Vocational schools that teach crop protection need a crop-spraying quadcopter that a class can fill, fly, drain and take apart. It works over small plots with real crop-protection mix, and students land it hard. The packs must be changed in the field without tools and with the tank shut. What is left of the mix must run out by hand, also without tools. A guarded control on the aircraft must cut the battery on the ground, and must do nothing in flight.

The aircraft takes standard flat-fan spray tips with a 15 mm flange. It flies in its own spray mist, so a leak or a spill at the filler must not reach the electrics.

It is a middle-priced product from a small builder of farm drones. That builder has no plant for carbon composites and assembles by hand.

| Target or limit | Value |
|---|---|
| Yearly volume | 500 |
| Spray liquid carried | 5 litres |
| Spray rate at 3 bar | at least 0.7 l/min |
| Supply | 44.4 V nominal |
| Hover with a full tank | 0.12 h (7 minutes) |
| Power in that hover | 3,100 W |
| Thrust | at least 1.8 times the full take-off weight |
| Mass with packs, tank empty | at most 12 kg |
| Plan size over the turning propellers | at most 1.35 × 1.35 m |
| Height | at most 0.7 m |
| Landing with a full tank | 1.5 m/s without damage |
| Air temperature | up to 35 °C |

**Design reasoning**

**What five litres ask of the aircraft**

Five litres weigh 5 kg. With about 10 kg of aircraft and packs, take-off is at 15 kg, or 147 N. Each rotor hovers at 37 N, and the thrust target asks 66 N of it. A landing at 1.5 m/s brings ½ × 15 × 1.5² = 17 J, or 4.2 J for each of four legs.

**Liquid below, electricity above**

I hang the tank under the frame and put packs and boards above it. A tank on top would hold five litres over the electrics. With the tank below, only the filler passes through the dry side, and that can be sealed.

The filler runs straight up from the middle of the tank. A single 12-cell pack would sit in its way. Two six-cell packs in series, each 178 × 66 × 58 mm, lie ahead of the filler and behind it and balance each other.

The plan limit decides the arms. Motors 820 mm apart with 394 mm propellers span 1,214 mm, so fixed arms fit and no hinge has to carry thrust.

**Rotors and the energy budget**

The front propellers are 13 × 7 inch and the rear ones 15.5 × 7 inch. Ideal hover power, T^1.5/√(2ρA), is about 490 W for a front rotor and 410 W for a rear one, 1,800 W in all. To hold 3,100 W, propeller, motor and controller together must reach 58 %. The packs store 44.4 V × 10 Ah = 444 Wh, and 84 % of that lasts 7.2 minutes.

This is the tightest target. The plan limit leaves room for larger propellers on slower motors, which is the first change if the measured power is high.

Each motor drives its propeller directly. At 320 rpm/V it gives 0.030 N m per ampere, so the controller's 60 A limit means 1.8 N m. Hover needs an estimated 0.82 N m against 1.0 N m lasting. Full thrust, estimated at 74 N, needs 1.65 N m. The shaft's clip passes the thrust to the lower of two 6 × 15 mm ball bearings, whose static rating is near 670 N.

**Arms, clamps and plates**

Without composites, the arms are 35 × 1 mm tube in 6061-T6, sawn and drilled in a jig. At the outer clamp 74 N gives about 31 N m on a section of 883 mm³, or 35 MPa. The 3.1 mm screw hole further out sees 27 MPa, and about 80 MPa at its edge. Yield is near 240 MPa.

Two milled clamps, 54 mm apart, hold each tube between two laser-cut 1.5 mm plates that stand 42 mm apart. The inner clamp takes 74 × 422/54 = 580 N. The clamp halves stay 0.6 mm apart, so they still grip a slightly small tube. Dowels set each arm's length and keep its motor upright.

**One moulded frame for tank and legs**

The centre frame joins four arm barrels, four leg sockets and the tank's seats. As bent sheet it would be many pieces; at 500 a year I mould it in glass-filled nylon with 2.2 mm walls. Ribs tie the posts of the lower plate to the leg sockets. The slanted leg bores are cored by upright pins and then drilled.

The tank is rotationally moulded in HDPE, which suits a closed hollow shape at this volume and asks for an even 3 mm wall and round corners. It hangs on four M5 screws. The frame bears on the flanges of the brass inserts, so the polyethylene does not carry the screws' preload.

**Landing on foam**

A leg is 25 × 1 mm tube, splayed 17° and raked 10°. On hard feet it would store only about 1.5 J before yielding, against 4.2 J. Dampers would add joints to clean, so the stroke lies in moulded foam feet with 26 mm of foam under the tee. If a foot gives 15 mm, the mean force is 280 N and the peak an estimated 440 N. At 105 mm from the socket that is 46 N m on 435 mm³, or 106 MPa.

**Spraying without a boom**

Two size 01 tips give 2 × 0.39 = 0.78 l/min at 3 bar and empty the tank in 6.4 minutes, within one flight. A boom would need its own span of tube and stays. Instead a bent 8 mm lance hangs under each front motor, which puts the tips about 955 mm apart and 226 mm above the ground.

The flow needs 4 W of hydraulic power, and a bought 30 W diaphragm pump gives it. Pump, flow meter and hoses hang outside, so a leak in the pressure line falls clear of packs and boards. A sprung ball in each nozzle stops the drip when the pump stops.

**Filling, draining and getting at the packs**

The canopy is vacuum formed from white ASA, which needs only one cheap tool and 1.5° of draft. Its crown has a 109 mm hole and the filler cap is 106 mm across, so the canopy lifts off over the shut cap. Two printed latches hold it, and a rib lets it shut one way round only. A foam ring closes the gap round the filler. A moulded tower takes the cap's 1.7 N m to the deck, past the filler pipe and its weld.

Under the tank a turned acetal cap brings the strainer out. If it also had to let the mix out, up to five litres would run over the hand. So a ball valve on the sump's right side, seen from the front, turned by hand, drains the tank through a short hose into a flat tray between the skids. Five litres stand 42 mm deep in a tray of 400 × 300 mm, and the hose ends 62 mm above the ground. The cap then only serves the strainer, and about 3 ml come out with it.

**The remaining families**

- The pod covers are moulded in ASA, and the pod bases, arm sleeves and skid tees in glass-filled nylon. The pod shells are shaped to need no slides.
- The tank's outlet and sump, the lances' upper fittings and the nozzles are turned in acetal. The filler's neck, pipe and cap are polyethylene, so that neck and pipe can be fused.
- The cap's gasket, the spill seal and the pads are die-cut foam; the rubber seals and bungs are bought.
- Motors, controllers, avionics, pump, drain valve, hoses, tips and plugs are bought.

**Leads**

Peak current is at most 4 × 52 = 208 A, and packs of 25C and 10 Ah allow 250 A. A board between the plates feeds the arms. Each arm's leads run inside its tube, in a braided sleeve held by foam bushes. The signal headers have 10, 8, 2, 3 and 5 ways and the arms' have 4, so no signal plug fits another's header. The four arms' plugs are alike, so the motor order has to be checked. The canopy carries lenses but no lamps, so no lead has to be unplugged to lift it.

**Assembly and service**

Inserts, lights and legs go into the frame first, then tank and pump, then the lower plate with its board. Arms are built and wired on the bench, slid in, plugged and clamped. The deck follows, then lances, hoses, filler, avionics and packs. Propellers, canopy and cap come last, after the motor order has been checked. To change the packs, only latches, plugs and straps are undone. Each pack is then lifted to just under the filler's flange and drawn out sideways.

**Check against the brief**

- **5 litres:** met. The tank's long tick marks them, but nothing stops a user from overfilling.
- **Spray rate:** met, 0.78 l/min by the tips' rating.
- **Supply:** met, 44.4 V.
- **Hover time and power:** to be tested on a tether. With poorer propellers and motors the power may reach 4,900 W, which leaves under 5 minutes.
- **Thrust:** to be tested; 4 × 74 N is 2.0 times the weight.
- **Mass:** met, about 10 kg by estimate.
- **Size:** met, 1,214 × 1,182 mm in plan and 601 mm high.
- **Landing:** missed so far, and to be tested with stronger sockets. The leg has margin, but if the feet slide, the nylon at the sockets may see about 100 MPa. Moist nylon of this kind breaks near 110 MPa, so the sockets need more ribs, which add weight; their size has to be worked out.
- **35 °C air:** to be tested. I estimate 76 °C at the motor mount, where the ASA cover sits.
- **Packs changed without tools, tank shut:** met.
- **Draining by hand:** missed in part. The tank runs out through its valve, all but what wets the floor: the outlet's 2.5 mm rim would hold back about 9 ml, so four slots in it reach down to the floor. But pump and hoses do not drain and must be rinsed by spraying clean water. They need drains and air inlets opened by hand; their places have to be worked out.
- **Battery cut-off:** met. A guarded button at the tail is pressed for 2 s, and the flight controller blocks it in the air.
- **Spray tips:** met, each nozzle's cap holds the 15 mm flange over a 12.6 mm hole.
- **Crop-protection mix:** not shown. Most seals are EPDM, which swells in oils and in the solvents of some mixes, and such solvents can attack the polyurethane hoses too. Before release the materials of seals and hoses have to be chosen for the mixes that the schools use, and soaked in them.
- **Mist and spills:** to be tested. The filler is sealed against the canopy. Each pod cover has a 19 × 6.5 mm slot for the motor's leads, which would let mist in to the speed controller, so a rubber bung, flush with the cover's top, closes it round the leads.
- **Volume:** the processes suit 500 a year.
- **Price:** not costed.
- **Taking apart:** hand tools undo the screws, clamps and plugs, but it is not shown for lesson after lesson. The 2.2 and 2.9 mm tapping screws cut their threads in plastic; how often these can be reused has to be tested, and those that wear out too soon need brass inserts and machine screws.

Two more weak spots remain. The arms have no fuses of their own, and only the plugs' keys guard against reversed polarity. A fault too small to trip the power switch can set an arm's leads alight, so each arm needs a fuse on the board that carries the controller's full 60 A, or a rotor could stop in flight, and that blows before the leads overheat. This need is missed: the fuse's rating and its room on the crowded board have to be worked out. The frame is up to 8.7 mm thick by the leg sockets before drilling, so a first shot must be cut open and checked for voids.

The model that follows does not yet have the drains of pump and hoses, the sockets' further ribs, the arms' fuses, or seals and hoses chosen for the mixes. All of them hold up its release.

design.py (build123d, millimetres) builds the pieces and their assembly, and ends with product, the parts list, where each made piece names the folder of its shop programs. Part 1 of 4:

FILE: design.py
"""Crop-spraying quadcopter: four rotors in an X, a 5 litre tank under the frame and two spray lances."""
import math
from functools import cache

from build123d import *


# ---------------------------------------------------------------- layout
REACH, ARM_Z = 580, 420                     # centre to motor axis; height of the arm axes
ARM_ANGLES = (-45, -135, 135, 45)           # front right, front left, rear left, rear right
SPINS = (-1, 1, -1, 1)                      # 1 is anticlockwise from above
BLADE_ANGLES = (-46, -20, 42, -44)
SIDES = (1, -1)
CLEAR_M3, CLEAR_M4, WASHER_T = 3.4, 4.5, 0.8
CLINCH_HOLE = 4.2                           # self-clinching M3 nuts and standoffs
INSERT_FLANGE = 1                           # of an insert under a wide hole: it takes the screw's preload
DRAFT = math.tan(math.radians(0.7))         # of moulded ribs, bosses and bores

# ---------------------------------------------------------------- frame and canopy
FLOOR_Z, BROW_Z, CROWN_Z = 338, 489, 568
FRAME_WALL, CANOPY_WALL, RIB, RIB_ROOT, RIB_Z = 2.2, 1, 1.4, 0.8, 346
# height, then top and foot of the crease, start and end of the corner facet
BODY_BLENDS = [2, 2, 14, 22]
BODY_LOW = [(FLOOR_Z, (61, 167), (70, 166), (88, 158), (116, 89)),
            (344, (64, 172), (73, 171), (93, 162), (121, 92)),
            (354, (66, 176.3), (75, 175.3), (98, 166), (126, 97)),
            (368, (68, 178.5), (77, 177), (104, 168), (132, 104)),
            (400, (68, 178.9), (77, 177.4), (114, 165), (143, 113.5)),
            (430, (68, 179.3), (77, 177.8), (118, 164), (146.8, 116)),
            (460, (68, 179.7), (77, 178.2), (118.3, 164.3), (147.2, 116.3)),
            (BROW_Z, (68, 180.1), (77, 178.6), (118.6, 164.6), (147.6, 116.6))]
CANOPY_LOW = [(368, (68, 179.4), (77, 178.4), (121.5, 165.8), (150.3, 118.2)),   # 1.5 degrees of draft on the forming tool
              (BROW_Z, (68, 176.2), (77, 175.2), (118, 163), (147, 116))]
CANOPY_HIGH = [CANOPY_LOW[-1],
               (505, (70, 173), (79, 167), (118, 155), (146, 111)),
               (520, (72, 166), (81, 157), (117, 144), (145, 103)),
               (535, (74, 153), (83, 141), (114, 127), (141, 91)),
               (546, (75, 136), (84, 120), (108, 106), (130, 74)),
               (554, (75, 118), (84, 97), (100, 81), (112, 53)),
               (560, (74, 101), (83, 73), (88, 54), (91, 29)),
               (565, (66, 86), (74, 63), (77, 45), (78, 24)),
               (CROWN_Z, (50, 72), (62, 56), (68, 40), (70, 20))]
PARTING = [(36, 377), (70, 385), (99, 411), (117, 442), (134, 457), (160, 470)]
LIP_HEIGHT, LIP_OUT, SEAM = 3, 1.3, 0.3
BARREL_END, BARREL_BORE = 221, 43.4
BARREL_OUT = [(27.4, 168), (27, 184, 30), (25.2, 200, 40), (24.2, BARREL_END, 1)]
VENT_XS, VENT_TOP, VENT_W, VENT_FLOOR = (44, 51, 58), 371.5, 4.3, 175   # the slots are blind, to keep spray mist out
POST_R, POST_D, INSERT_HOLE = 131, 10, 5    # hollow posts under the lower plate
SIDE_RIB_Y, LONG_RIB_X, FILLER_HOLE = 28, 40, 54
# gussets hold each post; two knees tie it to the flanks of the leg's socket, up to its top, and a cross rib to the other leg's post
KNEE_ANGLE, KNEE_SPREAD, KNEE_OFF, KNEE_L, CROSS_RIB_Z = 14, 14, 3, 52, 357
DRAINS = [(s * x, y) for s in SIDES for x, y in ((22, -128), (22, 150), (108, -80), (108, 80), (106, -96), (106, 96))]
PANEL = [(80, 485, 8), (-80, 485, 8), (-78, 405, 26), (78, 405, 26)]
CLIP_T, CLIP_BITE = 0.5, 0.6                # a push-on washer's teeth stand so much inside its stud
SHOULDER_SEAM = [(85, 493), (106, 508), (134, 520)]
LATCH_SEAM, SCRIBED = (46, 394), (3, 0.6)   # half length and height of the line over a latch; width and depth of the canopy's lines
CROWN_HOLE, COLLAR_TOP = 109, 575           # the hole saw's size; the hole is drawn at its least
COLLAR_LEDGE = COLLAR_TOP - CANOPY_WALL
SPILL_SEAL_D, SPILL_SEAL_T, SPILL_GAP = 115, 5, 3.7   # soft foam between filler and canopy, squeezed 26 %, about 12 N
KEY_X, KEY_NOTCH, KEY_RIB = 30, (10, 10), (7, 8.5)    # a notch in the canopy's tail takes a rib of the frame: it shuts one way round only
LATCH_Y, LATCH_Z, LATCH_OPEN = 183, 375, 14
LATCH_TAIL, LATCH_SKIRT, LATCH_FACE, LATCH_BACK = 17, -25, -5.7, -3.5
LATCH_HOOK, HOOK_TIP, KEEPER_NOSE, KEEPER_HALF, LATCH_GAP = -15, 2.8, 0.2, 15, 0.5
LATCH_LUG, LATCH_REST, LATCH_PAD, LATCH_PIN, LATCH_BORE = (15.5, 18), -8, 2, 3, 2.9
BRACKET_FACE, BRACKET_SCREWS, LATCH_SPRING_Z, LATCH_SEAT = 2.3, [(s * 9, 11) for s in SIDES], 9, 4.05
LATCH_SPRING = dict(wire=0.6, outer=5, active_coils=5, free_length=10.2, fitted_length=LATCH_SEAT - LATCH_BACK)

# ---------------------------------------------------------------- lights: place on the skin, turn and dip of its normal
FRAME_LIGHT, CANOPY_LIGHT = ((88, -173, 364), 20, 12), ((100, -169.2, 460.6), 16.4, -1.6)
# a pod's lights: facet, place along it, height. Front pods shine ahead and to both sides, rear pods outward and from both flanks
FRONT_LIGHTS, REAR_LIGHTS = [(0, 0, -7), (2, -2, -7), (-2, 2, -7)], [(0, 0, -13), (3, 27, -13), (-3, -27, -13)]
LENS_D, LENS_STEM, LENS_SEAT, EYE_D, EYE_SINK = 10.5, 8, 8.3, 24, 2.5
BOARD_T, LED_HEIGHT = 1.6, 2
NOSE_BOARD, NOSE_BOARD_HOLES, NOSE_BOARD_BACK, NOSE_PLUG = (29, 20), [(-10, 3), (10, 3)], 27, (0, 6)
FRONT_BOARD = [(32, 7, 2), (14, 16, 4), (9, 33, 2), (-5, 33, 2), (-5, 10, 1), (10, 10, 8)]  # half of the outline
REAR_BOARD = [(32, 7, 2), (14, 16, 4), (9, 34, 4), (-27, 34, 4), (-45, 27, 2), (-45, 17.5, 2), (-26, 17.5, 2), (-25, 27, 2), (-5, 27, 2), (-5, 10, 1), (10, 10, 8)]
POD_BOARD_HOLES, POD_PLUG = [(3, 16), (3, -16)], (16, 0)
FRONT_BOARD_Z, REAR_BOARD_Z = (lights[0][2] - LED_HEIGHT - BOARD_T for lights in (FRONT_LIGHTS, REAR_LIGHTS))

# ---------------------------------------------------------------- plates and arm clamps
PLATE_T = 1.5
CLAMP_RS, CLAMP_W, CLAMP_H, CLAMP_T, CLAMP_PITCH = (104, 158), 49, 21, 6, 42
CLAMP_GAP = 0.6                             # screws at 0.8 N m; the halves stay apart on the smallest tube of EN 754-7
CLAMP_EAR, CLAMP_CROWN, CROWN_PITCH, CROWN_THREAD, CROWN_CORE = 10, 16.6, 26, 5.6, 6.8   # ears for the clamp's screws, a crown for those of plate or deck
ARM_DOWEL, TUBE_PIN = 6, 3                  # the inner clamp's dowel ends just inside the tube's wall
PLATE_Z, DECK_Z = ARM_Z - CLAMP_H - PLATE_T, ARM_Z + CLAMP_H
DECK_TOP = DECK_Z + PLATE_T
PLATE_ARM = [(110, -27, 10), (165, -27, 6), (165, 27, 6), (110, 27, 10)]
PLATE_WINDOW_R, PLATE_WINDOW_D, PLATE_SLOT_R, PLATE_SLOT, PLATE_BORE = 68, 46, 81, (46, 14), 72
LINED_SLOTS, HEAD_HOLE = (90, 270), 8       # slots that leads pass; room for a screw's head
POST_HOLE = 5.6                             # takes up the moulded frame's 0.3 %
DECK_HALF = [(108, -165, 22), (118, -128, 10), (137, -98, 8), (112, -60, 20), (112, 60, 20), (137, 98, 6), (98, 137, 6), (54, 152, 20)]
DECK_WINDOWS = [*[[(x, s * y, 4) for x, y in window] for s in SIDES for window in ([(44, 52), (82, 52), (44, 90)], [(98, 70), (118, 92), (99, 111), (77, 91)])],
                [(50, 117, 4), (84, 117, 4), (78, 132, 4), (50, 142, 4)]]
DECK_MIDDLE_WINDOWS = [((0, 68), (54, 62)), ((0, -68), (54, 62)), ((0, -136), (60, 34))]   # with the packs out, fingers reach the board's plugs and fuses through the first two
DECK_BORE, GROMMET_AT, GROMMET_D, PLUG_WINDOW = 36, (-46, 0), 22, ((46, 0), (26, 38))
LEAD_HOLES = [(s * 64, -130) for s in SIDES]   # grommets for the leads to the flight controller and the canopy's lights
TRAY_Y, TRAY, TRAY_HOLES, TRAY_RISE = -137, (92, 50), (82, 40), 8
MAST_AT, MAST_W, MAST_H, MAST_FOOT, MAST_TOP, MAST_T, MAST_BEND, MAST_PITCH = (-25, 134), 26, 62, 21, 44, 1.5, 1.5, 14
MAST_SCREWS = [(MAST_AT[0] - 14, MAST_AT[1] + s * MAST_PITCH / 2) for s in SIDES]
# two six-cell packs in series, one ahead of the filler and one behind it
BATTERY, BATTERY_Y, PAD_L, PAD_T, STRAP_X, STRAP_W, STRAP_T = (178, 66, 58), 72, 152, 6, 45, 20, 1.5
STRAP_SLOTS = [(sx * STRAP_X, sy * BATTERY_Y + t * (BATTERY[1] + STRAP_T) / 2) for sx in SIDES for sy in SIDES for t in SIDES]
CONTROLLER, TAPE_T, MODULE_AT, RECEIVER_AT = (72, 46, 18), 2, (-87, 18), (-87, -18)
POWER_MODULE, RECEIVER, AERIAL = (48, 34, 14), (46, 30, 12), (50, 14)
SWITCH, SWITCH_AT, SWITCH_IN = (44, 66, 13), (86, 0), 22   # a socket for each pack, so far to each side; the leads to the board leave between them

# ---------------------------------------------------------------- distribution board
PDB_FLAT, PDB_CORNER, PDB_BORE, PDB_SCREW_R, PDB_RISE, PDB_T = 70, 12, 46, 64, 10, 2
PDB_Z = PLATE_Z + PDB_RISE
PDB_TOP = PDB_Z + PDB_T
XT60_R, XT60_PITCH, ARM_HEADER = 45, 7.2, (48, 16)
AS150_AT, AS150_PITCH, AS150_PIN, XT30_PITCH = (43, 0), 15, 7, 5
XT30_AT = [(0, 53, 0), (-46, 0, 90)]        # pump, power module
# flight controller, nose lights, pump pulses, flow meter, level sensor: no two have the same number of ways, nor the arms' four
HEADERS_AT, HEADER_WAYS = [(0, -43), (0, -51), (11, 42), (-10, 42), (1, 42)], (10, 8, 2, 3, 5)
HEADER_H, XT30_H, AS150_H = 8.5, 18, 44

# ---------------------------------------------------------------- arms
TUBE_D, TUBE_WALL, TUBE_ROOT, TUBE_END = 35, 1, 94, REACH - 24
SOCKET_START, SOCKET_END, SOCKET_D, SOCKET_WAIST, SOCKET_RING, SOCKET_RING_D = 212, 270, 43, 40.5, 5, 42
SOCKET_FLAT, SOCKET_SCREW_R, SCREW_BOSS = 23.5, SOCKET_END - 8, 6.5   # the stay's seat under the sleeve; a boss for a 2.9 tapping screw
ARM_PLAY = 1                                # the dowel alone sets an arm's length: sleeve and stay have this play on the frame
STAY_W, STAY_T, STAY_BEND, STAY_KNEE, STAY_ANGLE, STAY_FACE, STAY_SCREW_Z, STAY_TAIL = 12, 1.5, 1.5, 252, 22, 194, -57, 6
COLLAR_D, COLLAR_ROOT, COLLAR_NECK, COLLAR_RING = 49, 43, 39, (8, 22)   # the raised ring lies so far from the pod
# an arm's leads run in a braided sleeve, which foam bushes hold on the tube's axis: one in each mouth and one halfway
LOOM, BUSH_T, BUSH_GRIP = (11, 10), 6, 0.6
BUSH_RS = (TUBE_ROOT, (TUBE_ROOT + TUBE_END - BUSH_T) / 2, TUBE_END - BUSH_T)

# ---------------------------------------------------------------- pods: x outward from the motor axis, z from the arm axis
POD_FLOOR, POD_TOP, POD_END, POD_WALL, POD_CONE, POD_GAP, POD_GATE = -25, 30, -63, 1.5, -37, 0.25, (4, 1.4)
# the way that each facet faces; its distance from the motor's axis at the seam, and at the base's floor
POD_FACETS, POD_WAIST, POD_SOLE = (0, 53, 90, 112, 180), (42, 42, 42, 47, -POD_END), (35.5, 36, 39.5, 44.5, -POD_END - 0.5)
POD_CORNER, POD_EDGE, POD_DRAFT, POD_CONE_RS = 6.5, 5, math.tan(math.radians(1.5)), (14, 30)
SKIRT_X, SKIRT_RIM, TONGUE = -9, -18, (-55, 21.3)   # a front cover's skirt comes down over its base's flanks; the base's tongue closes the end under the arm
MOUNT_UNDER, MOUNT_TOP, MOUNT_BOSS, MOUNT_BOSS_D, MOUNT_RIBS = 23, 27, 30.5, 39, (-51, -31)
MOUNT_HALF = [(31, 0, 6), (23.5, 25.5, 4.5), (12, 25.5, 3), (0, 19.5, 10), (-12, 24.5, 3), (MOUNT_RIBS[0] - CLAMP_T / 2, CLAMP_W / 2, 0)]
MOUNT_WINDOW, MOUNT_BORE, MOUNT_SINK, MOUNT_THREAD = (13, 36), 16, 3.3, 9
MOTOR_SCREWS = [(15 * math.cos(math.radians(a)), 15 * math.sin(math.radians(a))) for a in (45, 135, 225, 315)]  # four M3 on 30
POD_POSTS = [(s * 19, t * 21) for s in SIDES for t in SIDES]
COVER_SCREWS, ESC_SCREWS, POST_SEAT = [(25, 0), (-24, 0)], [(0, 11), (0, -11)], 4
ESC, ESC_X, ESC_FOOT = (42, 30, 11), 1, -1   # its terminal block reaches down to the tube's axis
# the motor's three leads come down through a slot of the cover beside the mount, and plug into sockets under the controller
PHASE_XS, PHASE_Y, PHASE_Z, PHASE_SLOT, PHASE_BLOCK, BULLET_D, BULLET_PIN, BULLET_GRIP = (-5.5, 0, 5.5), 27.5, 5.5, (19, 6.5), (18, 14), 4, 8, 9
PHASE_LEAD = 3.6
STRAP_EAR, STRAP_R = 8.5, 20
MOTOR_D, MOTOR_TOP = 67, 66
HUB_H, PROP_T, PROP_CAP_T, PROP_CAP_D, PROP_PILOT, PROP_PCD, FLUTES = 23, 8, 4, 44, 10, 20, 20
FLUTE_R, FLUTE_D, FLUTE_FOOT = 20.3, 3, 8
HUB_OUT = [(4.6, 26), (PROP_PILOT / 2 - 0.02, 25.6), (PROP_PILOT / 2 - 0.02, HUB_H), (17, HUB_H), (20, 17), (20, 4), (21.5, 3), (21.5, 0)]
HUB_BORE_D, HUB_ROOF = 35, 19
# share of the radius, chord, how far the leading edge lies ahead, thickness
BLADE = [(0.15, 19, 8, 5), (0.25, 32, 11, 4.2), (0.35, 41, 13, 3.8), (0.5, 37, 12, 3.2), (0.67, 29, 10, 2.5), (0.84, 20, 7, 1.8), (0.955, 12, 4, 1.2), (1, 5, 0, 0.7)]
BLADE_ROOT, PROP_CAMBER = (15, 15, 7, 6), 0.04
# diameter and pitch in inches: the larger rear pair turns slower, and all four take the same torque at the same thrust
FRONT_PROP, REAR_PROP, INCH = (13, 7), (15.5, 7), 25.4

# ---------------------------------------------------------------- landing gear
# The foam under the skids is the stroke. At 15 kg and 1.5 m/s a foot gives 15 mm and its leg 4, at 440 N and 45 N m; a leg yields at 105 N m
SKID_X, SKID_Z, LEG_Y, SPLAY, RAKE = 238, 38, 165, 17, 10
LEG_D, LEG_WALL, LEG_FOOT, LEG_TOP, LEG_SOCKET, SLEEVE_D, TEE_TOP, TEE_SCREW = 25, 1, 15, 345, 313, 30, 46, 35
SOCKET_ROOT, SOCKET_HOLLOW, SOCKET_TOP, LEG_PIN = (31.5, 340), 372, 395, 21    # a leg's socket swells to this diameter where it meets the frame, and runs out in its wall
LEG_CORE, WELL_D, WELL_X, WELL_R = LEG_D - 0.5, 23.4, 140, 175   # a bore as it is moulded; its well stays so far inside the side wall and the corner
FLANK_SLOT, FLANK_R, FLANK_FLOOR, FLANK_W = (369, 385), 169.5, 33.5, 4.5   # a slot cores a socket's inner flank above the leg's end; round the leg the wall is whole
PINCH_S, PINCH_OUT, PINCH_HALF, PINCH_SLIT, LEG_BORE, LEAD_IN = 321, 19.5, 5, 2, LEG_D + 0.1, 0.6   # the pinch screw takes 0.5 N m
SKID_D, SKID_WALL, TEE_D, TEE_IN, TEE_OUT, TEE_WAIST, SKID_SCREW = 18, 1, 24, 30, 34, 14, 24
SKID_L = 2 * (LEG_Y + TEE_OUT - 6)
# a foot leans after its leg. Along the skid: half width, and how far it reaches above and below the skid
FOOT_LEAN, FOOT_BORE, FOOT_WIDEST = 8, TEE_D + 0.2, 18
FOOT_ROWS = [(-17, 15.5, 16, 22), (-7, 17.3, 22, 32), (5, 18.5, 26, 37), (FOOT_WIDEST, 19, 27, 19 + (SKID_Z - 19) / math.cos(math.radians(FOOT_LEAN))), (30, 18, 24, 36), (39, 15.6, 18.5, 31), (45.5, 12, 12, 24.5), (49.5, 7.5, 4.5, 17), (51.3, 3, -2.5, 10)]
PIN_HOLE, PILOT_29 = 3.1, 2.3

# ---------------------------------------------------------------- tank and filler
TANK_Z, TANK_TOP, TANK_WALL = 166, FLOOR_Z - INSERT_FLANGE, 3   # it hangs clear of the frame, which bears on the flanges of its inserts alone
TANK_BLENDS = [3, 3, 22, 28]
TANK_ROWS = [(TANK_Z, (10, 33), (18, 30), (26, 23), (30, 13)),
             (171, (28, 48), (36, 45), (43, 37), (46, 21)),
             (178, (42, 61), (50, 57), (59, 49), (62, 27)),
             (190, (47, 74), (55, 69), (72, 62), (78, 34)),
             (206, (51, 83), (59, 78), (85, 72), (93, 39)),
             (228, (55, 90), (63, 85), (97, 79), (107, 44)),
             (255, (58, 94), (66, 89), (103, 83), (114, 47)),
             (295, (61, 96), (69, 91), (105, 85), (116, 49)),
             (324, (62, 95), (70, 91), (105, 85), (116, 49)),
             (333, (61, 91), (69, 89), (102, 82), (112, 47)),
             (TANK_TOP, (59, 84), (67, 83), (95, 77), (104, 45))]
TANK_INSERTS = [(s * 54, t * 64) for s in SIDES for t in SIDES]  # under the windows of plate and deck
TANK_SOCKET, TANK_MOUTH, OUTLET_HOLE, TANK_PAD = (6, 10), 40, 22.5, 3
TANK_HOLE, TANK_WASHER = 8.5, (15, 2)       # takes up 1.75 at each screw: 1 % of the moulding and 0.3 % of the frame
TANK_FLANGE, POST_FLANGE = 15, 9            # they cover the holes over them wherever the screws lie; M5 at 1.2 N m, M4 at 1
# the tail wall has a tick for each litre, and a long one for the rated 5
LEVEL_TICKS, TICK_STEP = [(218.5, 20), (248, 20), (273.5, 20), (299, 20), (324.5, 45)], 0.5
# the filler pipe ends just under the tank's roof, so no spray stands in it; 32 x 3 polyethylene water pipe, SDR 11
FILLER_D, FILLER_WALL, FILLER_FOOT, FILLER_TOP = 32, 3, 326, 594
NECK_FOOT, NECK_SEAT, NECK_BOSS, NECK_FLATS, CUP_TOP = 532, 542, (48, 554), 36, 553   # the neck's boss has two flats, which the bracket's cup grips
FILLER_SCREWS = [(s * 24, t * 27) for s in SIDES for t in SIDES]
TOWER_WALL, TOWER_CORNER, TOWER_DRAFT, TOWER_FOOT, CUP_PLAY, NECK_SCREW_Z, NECK_PILOT = 2, 6, math.tan(math.radians(1.3)), (58, 64), 0.1, 548, 8
CAP_Z, CAP_D, CAP_H, CAP_THREAD, CAP_PITCH, CAP_BAND, CAP_ROOF = 577, 106, 22.5, 92, 4, (7, 13), 19
GASKET_T, GASKET_BORE, VENT_D, BASKET_Z = 3, 79, 8, 586
SUMP_H, SUMP_BOSS, PORT_Z, PORT_FLAT, PORT_D, OUTLET_THREAD = 30.5, 40.5, 146, 20, 10, 22
DRAIN_D, DRAIN_H, DRAIN_DEPTH, DRAIN_GASKET, DRAIN_GAP, STRAINER_D = 28, 13.5, 11, 2, 1.6, 14
DRAIN_Z = TANK_Z - SUMP_BOSS - DRAIN_GAP + DRAIN_DEPTH
PORT_SEAL, PORT_GAP = 1, 0.8                # a sealing washer, and what it is squeezed to

# ---------------------------------------------------------------- spray system
# every hose and wet joint lies outside the body and the pods; pump and flow meter hang under the tail, behind the tank
HOSE, ARM_HOSE = (12, 8), (6, 4)            # outside, bore
PORT_GRIP, PORT_DEPTH = 0.15, 13            # a push-in port's seal is this much under its tube
WET_Y, PUMP_X, METER_X, TEE_Z = 130, -2, -76, 240
PUMP_FEET, PUMP_SEAT, PUMP_INLET, PUMP_OUTLET = [(s * 27, y) for s in SIDES for y in (-66, -30)], -22, 20, (-2, 24)
METER_EARS, METER_SEAT = [(-21, 0), (21, 0)], -14
WET_Z = FLOOR_Z + PUMP_SEAT
SUCTION = [(-PORT_FLAT - PORT_GAP - 5, 0, PORT_Z), (-108, 0, PORT_Z), (-194, 18, 204), (-156, 56, WET_Z), (-126, WET_Y, WET_Z), (METER_X - 18, WET_Y, WET_Z)]
SUCTION_BENDS = [0, 90, 32, 32, 30, 0]
HOSE_LOOP = [(140, WET_Y, TEE_Z), (200, 0, 300), (206, -108, 342), (196, -150, 400)]   # from the splitter round the tank to a front arm
HOSE_CLIPS, HOSE_OFF, HOSE_DIP = (350, 440), 21.8, 15   # along the arm, from its axis, and degrees under its back
FLOOR_LEADS, FLOOR_HOLE, HEIGHT_SENSOR, HEIGHT_LEAD = (-25, 104), 16, (0, -150), (0, -156)   # the hole passes each lead's plug
BUTTON, BUTTON_D = ((88, 173, 364), 160, 12), 12   # at the tail, between the rotors' discs
BUTTON_LEAD, LEAD_CLIP = 2.4, ((64, 128, 374), -35)   # a blade with a notch that grips the button's lead: place and turn
LANCE_D, LANCE_WALL, LANCE_DROP, LANCE_RUN, LANCE_END, LANCE_R, LANCE_ANGLES = 8, 1.5, 100, 80, 26, 24, (66, 20)
LANCE_ENTRY, NUT_ENTRY, LOCK_NUT_T, NOZZLE_NUT_T, STUB_D = 9, 7, 2, 4, 14
LANCE_THREADS = (NUT_ENTRY + LOCK_NUT_T + 1.5, LANCE_ENTRY + NOZZLE_NUT_T + 1.5)
NUT_D, NUT_H, NUT_FLAT, NUT_PORT_Z, NUT_STEM, TAIL_THREAD, TAIL_DEPTH = 24, 19, 10, -5.5, 8, 5, 6.6
# a lance hangs in a rubber damper, squeezed by washer and clip: it rings at about 20 Hz, far under the rotors' 100 to 200
POD_FLOOR_T, DAMPER_LIP, DAMPER_WASHER = 2.5, 1.25, 1.6
NUT_Z = POD_CONE - DAMPER_LIP
LANCE_TOP = NUT_Z - NUT_H + NUT_ENTRY
NOZZLE_D, NOZZLE_SHOULDER, NOZZLE_L, NOZZLE_THREAD, VALVE_SEAT, VALVE_BORE, VALVE_PORT, BALL_D = 20, 20, 30, 18, -18.5, 9.2, 4, 6
NOZZLE_FLATS = (18, 10)                     # a spanner holds the body while its lock nut takes 2 N m, four times the cap's torque
LANCE_SEAL, LANCE_GAP, BLEED_Z, BLEED_FLAT = 3.5, 3, -15.5, 9.3   # the lance's end squeezes a rubber washer to the gap
NOZZLE_CAP_D, NOZZLE_CAP_Z, NOZZLE_CAP_H, TIP_Z, TIP_FLANGE = 28, -20.5, 16.5, -31, 2.5
BALL_Z = VALVE_SEAT - math.sqrt(BALL_D ** 2 - VALVE_PORT ** 2) / 2
# the valve's spring stands on a washer and a circlip in the body, so the valve stays shut while a tip is off
VALVE_GROOVE, VALVE_CLIP_T = (4.9, -29, -27.9), 0.8
VALVE_FOOT = VALVE_GROOVE[1] + VALVE_CLIP_T + WASHER_T
VALVE_SPRING = dict(wire=0.3, outer=5.5, active_coils=4, free_length=10, fitted_length=BALL_Z - 1.8 - VALVE_FOOT)


# ---------------------------------------------------------------- drawing aids
UP = (Align.CENTER, Align.CENTER, Align.MIN)


def route(points, radii, closed=False):
    """Lines and arcs through points, each corner rounded to its radius."""
    points, corners = [Vector(p) for p in points], []
    for i, (p, r) in enumerate(zip(points, radii)):
        if not r or not closed and i in (0, len(points) - 1):
            corners.append((p,))
            continue
        a, b = (points[i - 1] - p).normalized(), (points[(i + 1) % len(points)] - p).normalized()
        half = math.radians(a.get_angle(b)) / 2
        corners.append((p + a * (r / math.tan(half)), p + (a + b).normalized() * (r / math.sin(half) - r), p + b * (r / math.tan(half))))
    edges = []
    for here, there in zip(corners, corners[1:] + corners[:1] * closed):
        if len(here) == 3:
            edges.append(Edge.make_three_point_arc(*here))
        if (there[0] - here[-1]).length > 1e-4:
            edges.append(Edge.make_line(here[-1], there[0]))
    return edges


def outline(corners):
    """A flat face from corners (x, y) or (x, y, radius)."""
    face = Face(Wire(route([c[:2] for c in corners], [c[2] if len(c) > 2 else 0 for c in corners], closed=True)))
    return face if face.normal_at().Z > 0 else -face


def spun(corners):
    """The solid of a half section (radius, z) turned about z."""
    return Solid.revolve(Plane.XZ * outline(corners), 360, Axis.Z)


def rod(d, z0, z1, at=Location()):
    return at * Solid.make_cylinder(d / 2, abs(z1 - z0), Plane.XY.offset(min(z0, z1)))


def rods(d, z0, z1, places):
    return [rod(d, z0, z1, Pos(x, y)) for x, y in places]


def block(xs, ys, zs, at=Location()):
    return at * Solid.make_box(*(abs(b - a) for a, b in (xs, ys, zs)), Plane((min(xs), min(ys), min(zs))))


def prism(corners, plane, d0, d1):
    return Solid.extrude(plane.offset(d0) * outline(corners), plane.z_dir * (d1 - d0))


def peg(d, tip, root, at=Location()):
    """A boss or a cored hole: d across at its tip, with draft toward its root."""
    return at * spun([(0, tip), (d / 2, tip), (d / 2 + DRAFT * abs(root - tip), root), (0, root)])


def pegs(d, tip, root, places):
    return [peg(d, tip, root, Pos(p[0], p[1])) for p in places]


def pad(xs, ys, tip, root, at=Location()):
    """A block with draft from its tip to its root."""
    (x0, x1), (y0, y1) = sorted(xs), sorted(ys)
    return at * Solid.make_loft([Wire.make_polygon([(x0 - g, y0 - g, z), (x1 + g, y0 - g, z), (x1 + g, y1 + g, z), (x0 - g, y1 + g, z)])
                                 for z, g in ((tip, 0), (root, DRAFT * abs(root - tip)))], ruled=True)


def rib(profile, at=Location()):
    """An upright rib with draft, from its outline (x, z)."""
    zs = [corner[1] for corner in profile]
    return at * (prism(profile, Plane.XZ, -5, 5) & pad((-250, 250), (-RIB / 2, RIB / 2), max(zs) + 1, min(zs) - 1))


def mirrored(half):
    """An outline from its +y half."""
    return half + [(x, -y, *more) for x, y, *more in half[::-1]]


def turned_by(angle, x, y):
    c, s = math.cos(math.radians(angle)), math.sin(math.radians(angle))
    return x * c - y * s, x * s + y * c


def on_arms(*places):
    """Places given along and across one arm, on all four."""
    return [turned_by(a, r, v) for a in ARM_ANGLES for r, v in places]


def on_skin(spot, side=1):
    """A frame on a wall, its z pointing out."""
    (x, y, z), turn, dip = spot
    return Pos(side * x, y, z) * Rot(0, 0, side * turn) * Rot(90 + dip, 0, 0)


def on_pod(facet, along, z):
    """The spot of a light on a facet of a pod's base; a negative facet lies on the -y side."""
    k, angle = abs(facet), math.copysign(POD_FACETS[abs(facet)], facet)
    slope = (POD_SOLE[k] - POD_WAIST[k]) / POD_FLOOR
    return (*turned_by(angle, POD_WAIST[k] + slope * z, along), z), angle + 90, math.degrees(math.atan(slope))


def behind(spot, side):
    """The place of the light board behind a nose light."""
    (x, y, z), turn, _ = spot
    return Pos(side * x, y, z - LED_HEIGHT - BOARD_T) * Rot(0, 0, side * turn) * Pos(0, NOSE_BOARD_BACK)


def point(frame, x=0, y=0, z=0):
    return tuple((frame * Pos(x, y, z)).position)


# ---------------------------------------------------------------- frames of the limbs
FLIP, ALONG_X, BACK_X = Rot(180, 0, 0), Rot(0, 90, 0), Rot(0, -90, 0)
ALONG_Y, BACK_Y = Rot(-90, 0, 0), Rot(90, 0, 0)
ARMS = [Rot(0, 0, a) * Pos(0, 0, ARM_Z) for a in ARM_ANGLES]
PODS = [arm * Pos(REACH, 0, 0) for arm in ARMS]
ROTORS = [Pos(pod.position) * Rot(0, 0, a) for pod, a in zip(PODS, BLADE_ANGLES)]
CORNERS = [(1, -1), (-1, -1), (-1, 1), (1, 1)]
# a tee's y points away from the middle of its skid, and its leg leans back from there
TEES = [Pos(sx * SKID_X, sy * LEG_Y, SKID_Z) * Rot(0, -sx * SPLAY, 0) * Rot(0, 0, 90 - 90 * sy) for sx, sy in CORNERS]
FEET = [Pos(tee.position) * Rot(0, 0, 90 + 90 * sy) * BACK_Y for tee, (_, sy) in zip(TEES, CORNERS)]   # upright, z toward the toe
LEAN = Rot(RAKE, 0, 0)
LEGS = [tee * LEAN for tee in TEES]
PINCH_LUGS = [Pos(point(leg, -sx * sy * PINCH_OUT, 0, PINCH_S)) * Rot(0, 0, 90 + 90 * sx) for leg, (sx, sy) in zip(LEGS, CORNERS)]   # upright, x away from the leg
PINCHES = [Pos(lug.position) * Rot(90 * sy, 0, 0) * FLIP for lug, (_, sy) in zip(PINCH_LUGS, CORNERS)]
LATCHES = [Rot(0, 0, a) * Pos(0, -LATCH_Y, LATCH_Z) for a in (0, 180)]
HUNG = Rot(0, 0, 90) * Rot(0, 180, 0)        # feet up, y toward the left
PUMP, METER = (Pos(x, WET_Y, WET_Z) * HUNG for x in (PUMP_X, METER_X))
SPLITTER = Pos(PUMP_X - PUMP_OUTLET[0], WET_Y, TEE_Z) * Rot(-90, 0, 0)
BACKS = [arm * Rot(90 - s * (90 + HOSE_DIP), 0, 0) for arm, s in zip(ARMS, SIDES)]   # a front arm, its y toward the hose on its back
NUT_PORTS = [pod * Pos(-NUT_FLAT, 0, NUT_Z + NUT_PORT_Z) * BACK_X for pod in PODS[:2]]
NUT_TAILS = [port * Pos(0, 0, PORT_GAP) for port in NUT_PORTS]
TOWER_R = NECK_BOSS[0] / 2 + CUP_PLAY + TOWER_WALL
NECK_SCREWS = [Rot(0, 0, a) * Pos(0, 0, NECK_SCREW_Z) * BACK_Y for a in (0, 180)]
POD_LENSES = [[on_skin(on_pod(*light)) for light in lights] for lights in (FRONT_LIGHTS, REAR_LIGHTS)]
PACKS = [Rot(0, 0, a) * Pos(0, BATTERY_Y) for a in (0, 180)]
CLIP_FRAME = Pos(LEAD_CLIP[0]) * Rot(0, 0, LEAD_CLIP[1])   # its y along the lead
LANCE_WAYS = [Vector(math.sin(math.radians(a)), 0, -math.cos(math.radians(a))) for a in LANCE_ANGLES]
LANCE_KNEE = Vector(0, 0, -LANCE_DROP)
LANCE_PATH = [Vector(0, 0, LANCE_TOP), LANCE_KNEE, LANCE_KNEE + LANCE_WAYS[0] * LANCE_RUN, LANCE_KNEE + LANCE_WAYS[0] * LANCE_RUN + LANCE_WAYS[1] * LANCE_END]
NOZZLES = [pod * Pos(LANCE_PATH[-1]) * Rot(0, -LANCE_ANGLES[1], 0) * Pos(0, 0, LANCE_ENTRY) for pod in PODS[:2]]
PORTS = [Pos(-PORT_FLAT, 0, PORT_Z) * BACK_X, Pos(0, PORT_FLAT, PORT_Z) * ALONG_Y, Pos(PORT_FLAT, 0, PORT_Z) * ALONG_X]   # suction, level sensor, drain valve
FITTINGS = [port * Pos(0, 0, PORT_GAP) for port in PORTS]
NOSE_BOARDS = [behind(spot, s) for spot in (FRAME_LIGHT, CANOPY_LIGHT) for s in SIDES]
NOSE_BOARD_SCREWS = [point(board, x, y) for board in NOSE_BOARDS for x, y in NOSE_BOARD_HOLES]
CLAMP_SCREWS, CROWN_SCREWS = (on_arms(*[(r, s * pitch / 2) for r in CLAMP_RS for s in SIDES]) for pitch in (CLAMP_PITCH, CROWN_PITCH))
POSTS, POST_TOP = on_arms((POST_R, 0)), PLATE_Z - INSERT_FLANGE
PDB_SCREWS = [turned_by(a, PDB_SCREW_R, 0) for a in (0, 90, 180, 270)]
TRAY_SCREWS = [(s * TRAY_HOLES[0] / 2, TRAY_Y + t * TRAY_HOLES[1] / 2) for s in SIDES for t in SIDES]
PUMP_SCREWS = [point(PUMP, x, y)[:2] for x, y in PUMP_FEET]
METER_SCREWS = [point(METER, x, y)[:2] for x, y in METER_EARS]
SENSOR_SCREWS = [(HEIGHT_SENSOR[0] + s * 11, HEIGHT_SENSOR[1]) for s in SIDES]
PROP_SCREWS = [turned_by(a, PROP_PCD / 2, 0) for a in (45, 135, 225, 315)]
ACROSS = Plane(origin=(0, 0, 0), x_dir=(0, 1, 0), z_dir=(1, 0, 0)).location   # a clamp's face across its tube
UNDER = ACROSS * Rot(0, 0, 180)
XT60S = [Rot(0, 0, a) * Pos(XT60_R, 0, PDB_TOP) for a in ARM_ANGLES]
AS150_FRAME = Pos(*AS150_AT, PDB_TOP) * Rot(0, 0, -90)
BATTERY_PLUGS = [Pos(*SWITCH_AT, DECK_TOP) * Pos(0, s * SWITCH_IN, SWITCH[2]) for s in SIDES]
XT30S = [Pos(x, y, PDB_TOP) * Rot(0, 0, a + 180) for x, y, a in XT30_AT]   # the chamfer on the board's pad 1, minus
ARM_HEADERS = [Rot(0, 0, a) * Pos(*ARM_HEADER, PDB_TOP) * Rot(0, 0, 90) for a in ARM_ANGLES]
HEADERS = [Pos(x, y, PDB_TOP) for x, y in HEADERS_AT]
POD_BOARDS = [pod * Pos(0, 0, z) for pod, z in zip(PODS, 2 * [FRONT_BOARD_Z] + 2 * [REAR_BOARD_Z])]
PHASE_PLUGS = [Pos(x, PHASE_BLOCK[1] / 2, PHASE_Z) * ALONG_Y for x in PHASE_XS]
LIGHT_PLUGS = [board * Pos(*NOSE_PLUG, BOARD_T) for board in NOSE_BOARDS] + [board * Pos(*POD_PLUG, BOARD_T) * Rot(0, 0, 90) for board in POD_BOARDS]
TRAY_TOP = DECK_Z + TRAY_RISE + PLATE_T
LIGHT_RISE = CANOPY_LIGHT[0][2] - LED_HEIGHT - BOARD_T - DECK_Z
BATTERY_Z = DECK_TOP + PAD_T
SPILL_Z = COLLAR_LEDGE - SPILL_GAP


# ---------------------------------------------------------------- lofted skins
def even(rows, count):
    """Rows at even steps, on curves that pass through the given ones and never overshoot them."""
    flat = [(z, *(v for corner in corners for v in corner)) for z, *corners in rows]
    steps = [math.hypot(b[0] - a[0], max(abs(v - u) for u, v in zip(a[1:], b[1:]))) for a, b in zip(flat, flat[1:])]
    rates = [[(v - u) / h for u, v in zip(a, b)] for a, b, h in zip(flat, flat[1:], steps)]
    slopes = [rates[0], *([2 * p * q / (p + q) if p * q > 0 else 0 for p, q in zip(a, b)] for a, b in zip(rates, rates[1:])), rates[-1]]
    out = []
    for i in range(count):
        s, k = i * sum(steps) / (count - 1), 0
        while k < len(steps) - 1 and s > steps[k]:
            s, k = s - steps[k], k + 1
        t, h = s / steps[k], steps[k]
        z, *r = [(1 + 2 * t) * (1 - t) ** 2 * a + t * (1 - t) ** 2 * h * p + t * t * (3 - 2 * t) * b + t * t * (t - 1) * h * q
                 for a, b, p, q in zip(flat[k], flat[k + 1], slopes[k], slopes[k + 1])]
        out.append([Vector(x, y, z) for x, y in zip(r[::2], r[1::2])])
    return out


def skin(rows, blends, count, wall=0.0, ends=None):
    """A solid lofted upward through level outlines. A row is z and the corners of the outline's
    +x +y quarter; each corner is blended over the length in blends. With wall it is the room that lies so far inside,
    between the two heights in ends."""
    net = even(rows, count)
    net, blends = [row[::-1] + [Vector(-p.X, p.Y, p.Z) for p in row] for row in net], blends[::-1] + blends
    net, blends = [row + [Vector(p.X, -p.Y, p.Z) for p in row[::-1]] for row in net], blends + blends[::-1]
    n, wires = len(blends), []
    for k, row in enumerate(net):
        rises = [b - a for a, b in zip(net[max(k - 1, 0)], net[min(k + 1, count - 1)])]
        arcs = []
        for i, corner in enumerate(row):
            marks, normals = [], []
            for way, j in ((-1, i - 1), (1, (i + 1) % n)):
                leg = row[j] - corner
                share = min(blends[i] / leg.length, 0.45)
                normals.append((leg * way).cross(rises[i] * (1 - share) + rises[j] * share).normalized())
                marks.append(corner + leg * share - normals[-1] * wall)
            points = [marks[0], corner - (normals[0] + normals[1]) * (wall / (1 + normals[0].dot(normals[1]))), marks[1]]
            if ends and k in (0, count - 1):
                points = [Vector(p.X, p.Y, ends[k > 0]) for p in points]
            arcs.append(points)
        wires.append(Wire([edge for a, b in zip(arcs, arcs[1:] + arcs[:1]) for edge in (Edge.make_bezier(*a), Edge.make_line(a[2], b[0]))]))
    return Solid.make_loft(wires)


@cache
def body_low(wall=0.0):
    """The frame's skin, carried on past its seam."""
    return skin(BODY_LOW, BODY_BLENDS, 12, wall, (FLOOR_Z + wall, BROW_Z))


@cache
def canopy_skin(wall=0.0):
    return skin(CANOPY_LOW, BODY_BLENDS, 2, wall, (CANOPY_LOW[0][0], BROW_Z)).fuse(skin(CANOPY_HIGH, BODY_BLENDS, 16, wall, (BROW_Z, CROWN_Z - wall)))


@cache
def tank_skin(wall=0.0):
    return skin(TANK_ROWS, TANK_BLENDS, 30, wall, (TANK_Z + wall, TANK_TOP - wall))


@cache
def under_parting(rise=0.0, gap=0.0):
    """All that lies under the seam between frame and canopy, raised by rise, and on its slopes by gap as well."""
    side = [(x, z + rise + gap * bool(k)) for k, (x, z) in enumerate(PARTING)]
    (x0, z0), (x1, z1), far = side[0], side[-1], 360
    with BuildPart() as part:
        with BuildSketch(Plane.XZ):
            with BuildLine():
                Spline(*side, tangents=((1, 0), (1, 0.5)))
                Polyline((x1, z1), (far, z1), (far, 0), (-far, 0), (-far, z1), (-x1, z1))
                Spline(*[(-x, z) for x, z in side], tangents=((-1, 0), (-1, 0.5)))
                Line((-x0, z0), (x0, z0))
            make_face()
        extrude(amount=far, both=True)
    return part.part


# ---------------------------------------------------------------- centre frame, canopy and tank
def hose_path(points, radii):
    """A line with one bend radius, or with one for each corner."""
    return Wire(route(points, radii if isinstance(radii, list) else [radii] * len(points)))


def eye(spot, side, grown=0.0):
    """The flat seat of a light or the button. It runs out downward, so that it leaves the mould; grown, it is the wall behind it."""
    r = EYE_D / 2 + grown
    return on_skin(spot, side) * prism([(r, r, r - 0.01), (-r, r, r - 0.01), (-r - 0.8, -24), (r + 0.8, -24)], Plane.XY, -EYE_SINK - grown, 6)


EYES = [(FRAME_LIGHT, 1), (FRAME_LIGHT, -1), (BUTTON, 1)]
STAY_BOSSES = [arm * Pos(0, 0, STAY_SCREW_Z) * ALONG_X for arm in ARMS]


def floor_rib(profile, at):
    """A rib of the frame, rounded into the floor."""
    xs, floor, top = [x for x, _ in profile], FLOOR_Z + FRAME_WALL, max(z for _, z in profile) + 1
    flank = [(RIB / 2 + DRAFT * (top - z), z) for z in (floor + 2, floor)]
    half = [flank[0], (*flank[1], RIB_ROOT), (flank[1][0] + 1, floor), (flank[1][0] + 1, floor - 1)]
    return rib(profile, at).fuse(at * prism(half + [(-y, *more) for y, *more in half[::-1]], Plane.YZ, min(xs), max(xs)))

def frame_insides():
    """Ribs, pads and bosses that stand on the frame's floor."""
    low, post_x = FLOOR_Z + 0.4, POSTS[0][0]
    side_rib = [(150, low), (150, 372), (127, 372), (110, RIB_Z), (0, RIB_Z)]
    long_rib = [(190, low), (190, 354), (168, 354), (158, RIB_Z), (0, RIB_Z)]
    cross_rib = [(post_x, low), (post_x, POST_TOP), (post_x - 8, POST_TOP), (LONG_RIB_X + 5, CROSS_RIB_Z), (0, CROSS_RIB_Z)]
    side_rib, long_rib, cross_rib = (half[:-1] + [(-x, z) for x, z in half[-2::-1]] for half in (side_rib, long_rib, cross_rib))
    web = [(FILLER_HOLE / 2 + 2, low), (POST_R, low), (POST_R, RIB_Z), (FILLER_HOLE / 2 + 2, RIB_Z)]
    gusset = [(28, low), (28, RIB_Z), (7, POST_TOP), (-7, POST_TOP), (-28, RIB_Z), (-28, low)]
    knee = [(0, low), (KNEE_L, low), (KNEE_L, POST_TOP), (0, POST_TOP)]
    roofs, crown = [leg * Pos(0, 0, LEG_TOP + 2) for leg in LEGS], LEG_BORE / 2 + 2
    with BuildPart() as part:
        add([floor_rib(side_rib, Pos(0, s * SIDE_RIB_Y)) for s in SIDES] + [floor_rib(long_rib, Pos(s * LONG_RIB_X, 0) * Rot(0, 0, 90)) for s in SIDES]
            + [floor_rib(cross_rib, Pos(0, s * post_x)) for s in SIDES] + [floor_rib(web, Rot(0, 0, a)) for a in ARM_ANGLES] + [floor_rib(gusset, Pos(at) * Rot(0, 0, 90)) for at in POSTS]
            + [floor_rib(knee, Pos(at) * Rot(0, 0, sy * (90 - sx * (90 - KNEE_ANGLE)) + s * KNEE_SPREAD) * Pos(0, s * KNEE_OFF)) for at, (sx, sy) in zip(POSTS, CORNERS) for s in SIDES]
            + [peg(FILLER_HOLE + 5, RIB_Z, low)])
        add(pegs(TANK_WASHER[0] + 3.5, FLOOR_Z + TANK_PAD, RIB_Z + 1, TANK_INSERTS) + [peg(FILLER_HOLE + 2, low - 1, RIB_Z + 1)], mode=Mode.SUBTRACT)
        add(rods(TANK_WASHER[0] + 5, low, FLOOR_Z + TANK_PAD, TANK_INSERTS) + rods(8, low, FLOOR_Z + TANK_PAD, SENSOR_SCREWS)
            + pegs(POST_D, POST_TOP, low, POSTS) + pegs(POST_D - 0.5, FLOOR_Z + 9, low, PUMP_SCREWS)
            + [peg(SCREW_BOSS - 0.5, z, low, Pos(x, y)) for x, y, z in NOSE_BOARD_SCREWS[:4]] + [pad((-3.5, 3.5), (-0.8, 0.8), 3, low - LEAD_CLIP[0][2], CLIP_FRAME)])
        add([peg(PILOT_29, z - 17, z + 1, Pos(x, y)) for x, y, z in NOSE_BOARD_SCREWS[:4]]
            + [pad((0.05 - BUTTON_LEAD / 2, BUTTON_LEAD / 2 - 0.05), (-3, 3), -BUTTON_LEAD / 2, 4, CLIP_FRAME)], mode=Mode.SUBTRACT)
        # the backs of slots, eyes and leg bores run straight down to the wall
        add([pad((s * (VENT_XS[0] - 4.5), s * (VENT_XS[-1] + 4.5)), (t * (VENT_FLOOR - 2), t * 185), VENT_TOP + 2, low) for s in SIDES for t in SIDES]
            + [eye(*spot, FRAME_WALL) for spot in EYES]
            + [Solid.make_loft([roof * Wire.make_circle(crown), Pos(0, 0, -36) * roof * Wire.make_circle(crown + 0.5)], ruled=True) for roof in roofs])
    return part.part


@cache
def frame_room():
    """The inside of the frame, as the mould's core shapes it."""
    return body_low(FRAME_WALL).cut(frame_insides()).fuse(*map(socket_well, LEGS, ARMS))


def leg_bore(mouth, end, d=LEG_BORE):
    """A reamed hole for a leg, which stands on the rim of its cone."""
    s = math.copysign(1, end - mouth)
    return spun([(0, mouth - s), (d / 2 + LEAD_IN + 1, mouth - s), (d / 2, mouth + s * LEAD_IN), (d / 2, end), (0, end + s * 0.3 * d)])


def socket_core(leg):
    """What an upright pin hollows of a socket through its mouth, before it is drilled."""
    return leg * rod(LEG_CORE, LEG_SOCKET, SOCKET_HOLLOW) & peg(LEG_PIN, ARM_Z, TANK_Z, Pos(point(leg, z=LEG_SOCKET)[:2]))


def socket_well(leg, arm):
    """What the mould's core hollows of a socket from inside the frame."""
    x, y, _ = point(leg, z=LEG_TOP)
    with BuildPart() as part:
        add(leg * rod(LEG_CORE, LEG_SOCKET + 7, LEG_TOP).fuse(rod(3 * LEG_D, LEG_TOP, SOCKET_TOP + 10)))
        for zone in (peg(WELL_D, FLOOR_Z, ARM_Z, Pos(x, y)), pad((-WELL_X, WELL_X), (-200, 200), FLOOR_Z, ARM_Z), pad((0, WELL_R), (-50, 50), FLOOR_Z - ARM_Z, 0, arm)):
            add(zone, mode=Mode.INTERSECT)
    return part.part


def leg_socket(leg, lug):
    """A socket with a pinch lug that runs up to the wall."""
    with BuildPart() as part:
        add(leg * spun([(0, LEG_SOCKET), (SLEEVE_D / 2, LEG_SOCKET, 1), (SOCKET_ROOT[0] / 2, SOCKET_ROOT[1], 80), (SOCKET_ROOT[0] / 2 - 0.7, SOCKET_TOP), (0, SOCKET_TOP)]))
        add(pad((-7, 4.5), (0.06 - PINCH_HALF, PINCH_HALF - 0.06), -5, 30, lug))
    return part.part


def keeper():
    """A ledge for a latch's hook, under five ramps that lean 17 degrees."""
    z = LATCH_HOOK + LATCH_GAP
    ramp = [(KEEPER_NOSE, z + 1), (6, z + 1), (6, 1.5), (4.6, 1.5), (KEEPER_NOSE, z + 2)]
    back = prism([(4, z + 1), (6, z + 1), (6, 3), (4.3, 3)], Plane.YZ, -KEEPER_HALF, KEEPER_HALF)
    return block((-KEEPER_HALF, KEEPER_HALF), (KEEPER_NOSE, 6), (z, z + 2)).fuse(back, *[prism(ramp, Plane.YZ, -2, 2).moved(Pos(x, 0)) & pad((x - 0.8, x + 0.8), (-1, 7), 2, z) for x in range(-12, 13, 6)])


@cache
def frame_hull():
    """The outside of the frame, carried on past its seam, with all that the mould's cavity and slides sink into it."""
    barrel = spun([(0, BARREL_OUT[0][1]), *BARREL_OUT, (0, BARREL_END)])
    mouth = spun([(0, BARREL_END - 0.8), (BARREL_BORE / 2, BARREL_END - 0.8), (BARREL_BORE / 2 + 1, BARREL_END + 0.2), (0, BARREL_END + 0.2)])
    with BuildPart() as part:
        add(body_low(), clean=False)
        add([arm * ALONG_X * barrel for arm in ARMS] + [peg(SCREW_BOSS, STAY_FACE, 168, at) for at in STAY_BOSSES] + [leg_socket(*at) for at in zip(LEGS, PINCH_LUGS)]
            + [latch * keeper() for latch in LATCHES] + pegs(SCREW_BOSS, WET_Z - METER_SEAT, FLOOR_Z + 1, METER_SCREWS), clean=False)
        # arm and leg bores, eyes and slots
        add([arm * ALONG_X * peg(BARREL_BORE - 0.7, BARREL_END - 48, BARREL_END + 1).fuse(mouth) for arm in ARMS] + [peg(PILOT_29 - 0.2, STAY_FACE - 19, STAY_FACE + 1, at) for at in STAY_BOSSES]
            + [socket_core(leg).fuse(pad((-12, 8), (-PINCH_SLIT / 2, PINCH_SLIT / 2), 16, -9, lug)) for leg, lug in zip(LEGS, PINCH_LUGS)]
            + [pad((FLANK_R - FLANK_W / 2, FLANK_R + FLANK_W / 2), [sx * sy * (z - ARM_Z) for z in FLANK_SLOT], FLANK_FLOOR, 50, arm * Rot(90 * sx * sy, 0, 0))
               for arm, (sx, sy) in zip(ARMS, CORNERS)]
            + [eye(*spot) for spot in EYES]
            + [pad((s * x - VENT_W / 2, s * x + VENT_W / 2), (t * VENT_FLOOR, t * 190), VENT_TOP, FLOOR_Z) for s in SIDES for t in SIDES for x in VENT_XS], mode=Mode.SUBTRACT, clean=False)
        # holes in the floor and its bosses
        add(rods(3, 330, RIB_Z, DRAINS) + rods(FLOOR_HOLE, 330, RIB_Z, [FLOOR_LEADS]) + rods(8, 330, RIB_Z, [HEIGHT_LEAD]) + rods(TANK_HOLE, 330, RIB_Z, TANK_INSERTS)
            + rods(CLEAR_M3, 330, RIB_Z, SENSOR_SCREWS) + rods(INSERT_HOLE, 330, FLOOR_Z + 7, PUMP_SCREWS) + rods(PILOT_29, WET_Z, FLOOR_Z, METER_SCREWS)
            + [Pos(at) * spun([(0, 330), (3.3, 330), (INSERT_HOLE / 2, POST_TOP - 7), (INSERT_HOLE / 2, PLATE_Z), (0, PLATE_Z)]) for at in POSTS], mode=Mode.SUBTRACT, clean=False)
    return part.part


def key_outline(width, height):
    """The rib that keys the canopy, or its notch, seen from the tail."""
    z = PARTING[0][1]
    return [(KEY_X - width / 2, z - 2), (KEY_X + width / 2, z - 2), (KEY_X + width / 2, z + height, width / 2 - 0.01), (KEY_X - width / 2, z + height, width / 2 - 0.01)]


@cache
def frame_lip():
    """The lip that stands inside the canopy's edge, and the rib that keys the canopy; the frame's room hollows them."""
    return (body_low(LIP_OUT) & under_parting(LIP_HEIGHT)).fuse(prism(key_outline(*KEY_RIB), Plane.XZ, -178.4, -175))


def make_centre_frame():
    with BuildPart() as part:
        add(frame_hull(), clean=False)
        add(block((-200, 200), (-200, 200), (360, 500)) - under_parting() - frame_lip(), mode=Mode.SUBTRACT, clean=False)
        add(frame_room(), mode=Mode.SUBTRACT, clean=False)
        # drilled: the filler's hole, which takes the sprue with it, the legs' bores, and the holes of lenses, button and pinch screws
        add([rod(FILLER_HOLE, 330, RIB_Z)] + [rod(LENS_SEAT, -7, 0, on_skin(FRAME_LIGHT, s)) for s in SIDES] + [rod(BUTTON_D + 0.2, -8, 0, on_skin(BUTTON))]
            + [leg * leg_bore(LEG_SOCKET, LEG_TOP) for leg in LEGS] + [rod(CLEAR_M4, -7, 7, pinch) for pinch in PINCHES], mode=Mode.SUBTRACT, clean=False)
    return part.part


def bead(line):
    """A V along a line of the front view: its tip is sunk in the canopy's skin, and its flanks run on into the air."""
    (width, depth), count, rails = SCRIBED, math.ceil(line.length / 4), []
    steps = [k / count for k in range(count + (not line.is_closed))]
    for across, sunk in ((-width, -depth), (0, depth), (width, -depth)):
        places = [line @ t + (line % t).cross(Vector(0, 0, across)) for t in steps]
        hits = [canopy_skin().find_intersection_points(Axis((p.X, -250, p.Y), (0, 1, 0)))[0][0] for p in places]
        rails.append(Edge.make_spline([p + Vector(0, sunk) for p in hits], periodic=line.is_closed, parameters=list(range(count + 1))))
    ends = [] if line.is_closed else [Face(Wire.make_polygon([rail @ t for rail in rails])) for t in (0, 1)]
    return Solid(Shell([Face.make_surface_from_curves(rails[k - 1], rails[k]) for k in range(3)] + ends))


@cache
def canopy_lines():
    """The nose panel's outline, the line over the latch, the rims of the lights and the shoulder seams."""
    x, _, z = CANOPY_LIGHT[0]
    return [bead(line) for line in (outline(PANEL).outer_wire(), Edge.make_line((-LATCH_SEAM[0], LATCH_SEAM[1]), LATCH_SEAM),
                                    *[Pos(s * x, z) * Wire.make_circle(EYE_D / 2) for s in SIDES],
                                    *[Edge.make_three_point_arc(*[(s * u, v) for u, v in SHOULDER_SEAM]) for s in SIDES])]


def canopy_room():
    with BuildPart() as part:
        add(canopy_skin(CANOPY_WALL), clean=False)
        add([Pos(0, CANOPY_WALL) * line for line in canopy_lines()], mode=Mode.SUBTRACT, clean=False)
        add(spun([(0, CROWN_Z - 4), (68.7, CROWN_Z - 4), (57.6, COLLAR_LEDGE, 2), (0, COLLAR_LEDGE)]), clean=False)
    return part.part


def canopy_outside():
    """The canopy as its forming tool shapes it, before it is trimmed."""
    with BuildPart() as part:
        add(canopy_skin(), clean=False)
        add(canopy_lines(), mode=Mode.SUBTRACT, clean=False)
        add(spun([(0, CROWN_Z - 1), (67, CROWN_Z - 1), (58, COLLAR_TOP, 3), (0, COLLAR_TOP)]), clean=False)
    return part.part


def make_canopy():
    with BuildPart() as part:
        add(canopy_outside(), clean=False)
        add(under_parting(gap=SEAM), mode=Mode.SUBTRACT, clean=False)
        add(canopy_room(), mode=Mode.SUBTRACT, clean=False)
        add([rod(CROWN_HOLE - 0.1, CROWN_Z, COLLAR_TOP + 1), prism(key_outline(*KEY_NOTCH), Plane.XZ, -185, -170)]
            + [rod(CLEAR_M3, 0, 8, latch * Pos(x, 0, z) * ALONG_Y) for latch in LATCHES for x, z in BRACKET_SCREWS]
            + [rod(LENS_SEAT, -6, 1, on_skin(CANOPY_LIGHT, s)) for s in SIDES], mode=Mode.SUBTRACT, clean=False)
    return part.part


def canopy_face(z):
    """How far behind a latch's pin the canopy's skin lies, so far above that pin."""
    (z0, (_, y0), *_), (z1, (_, y1), *_) = CANOPY_LOW
    return LATCH_Y - y0 + (y0 - y1) * (LATCH_Z + z - z0) / (z1 - z0)


def make_latch_bracket():
    """A plate on the canopy with two lugs: their feet stop the latch when it is shut, and their heads when it is open."""
    foot, head, rest = PARTING[0][1] - LATCH_Z + 0.5, LATCH_TAIL + 1, LATCH_BACK + 0.04
    lug = [(rest, LATCH_REST), (0, LATCH_REST), (3.2, -1.5, 3), (3.2, head), (LATCH_PAD + 0.04, head), (LATCH_PAD + 0.04, 8), (-1, 3.3, 2), (rest, 0, 2)]
    with BuildPart() as part:
        with BuildSketch(Plane.YZ):
            add(outline([(BRACKET_FACE, foot), (canopy_face(foot), foot), (canopy_face(head), head), (BRACKET_FACE, head)]))
        extrude(amount=LATCH_LUG[1], both=True)
        add([prism(lug, Plane.YZ, s * LATCH_LUG[0], s * LATCH_LUG[1]) for s in SIDES])
        add([rod(LATCH_PIN + 0.2, -20, 20, ALONG_X), rod(LATCH_SPRING["outer"] + 0.6, 0, 8, Pos(0, 0, LATCH_SPRING_Z) * ALONG_Y),
             *[rod(CLEAR_M3, 0, 8, Pos(x, 0, z) * ALONG_Y) for x, z in BRACKET_SCREWS]], mode=Mode.SUBTRACT)
    return part.part
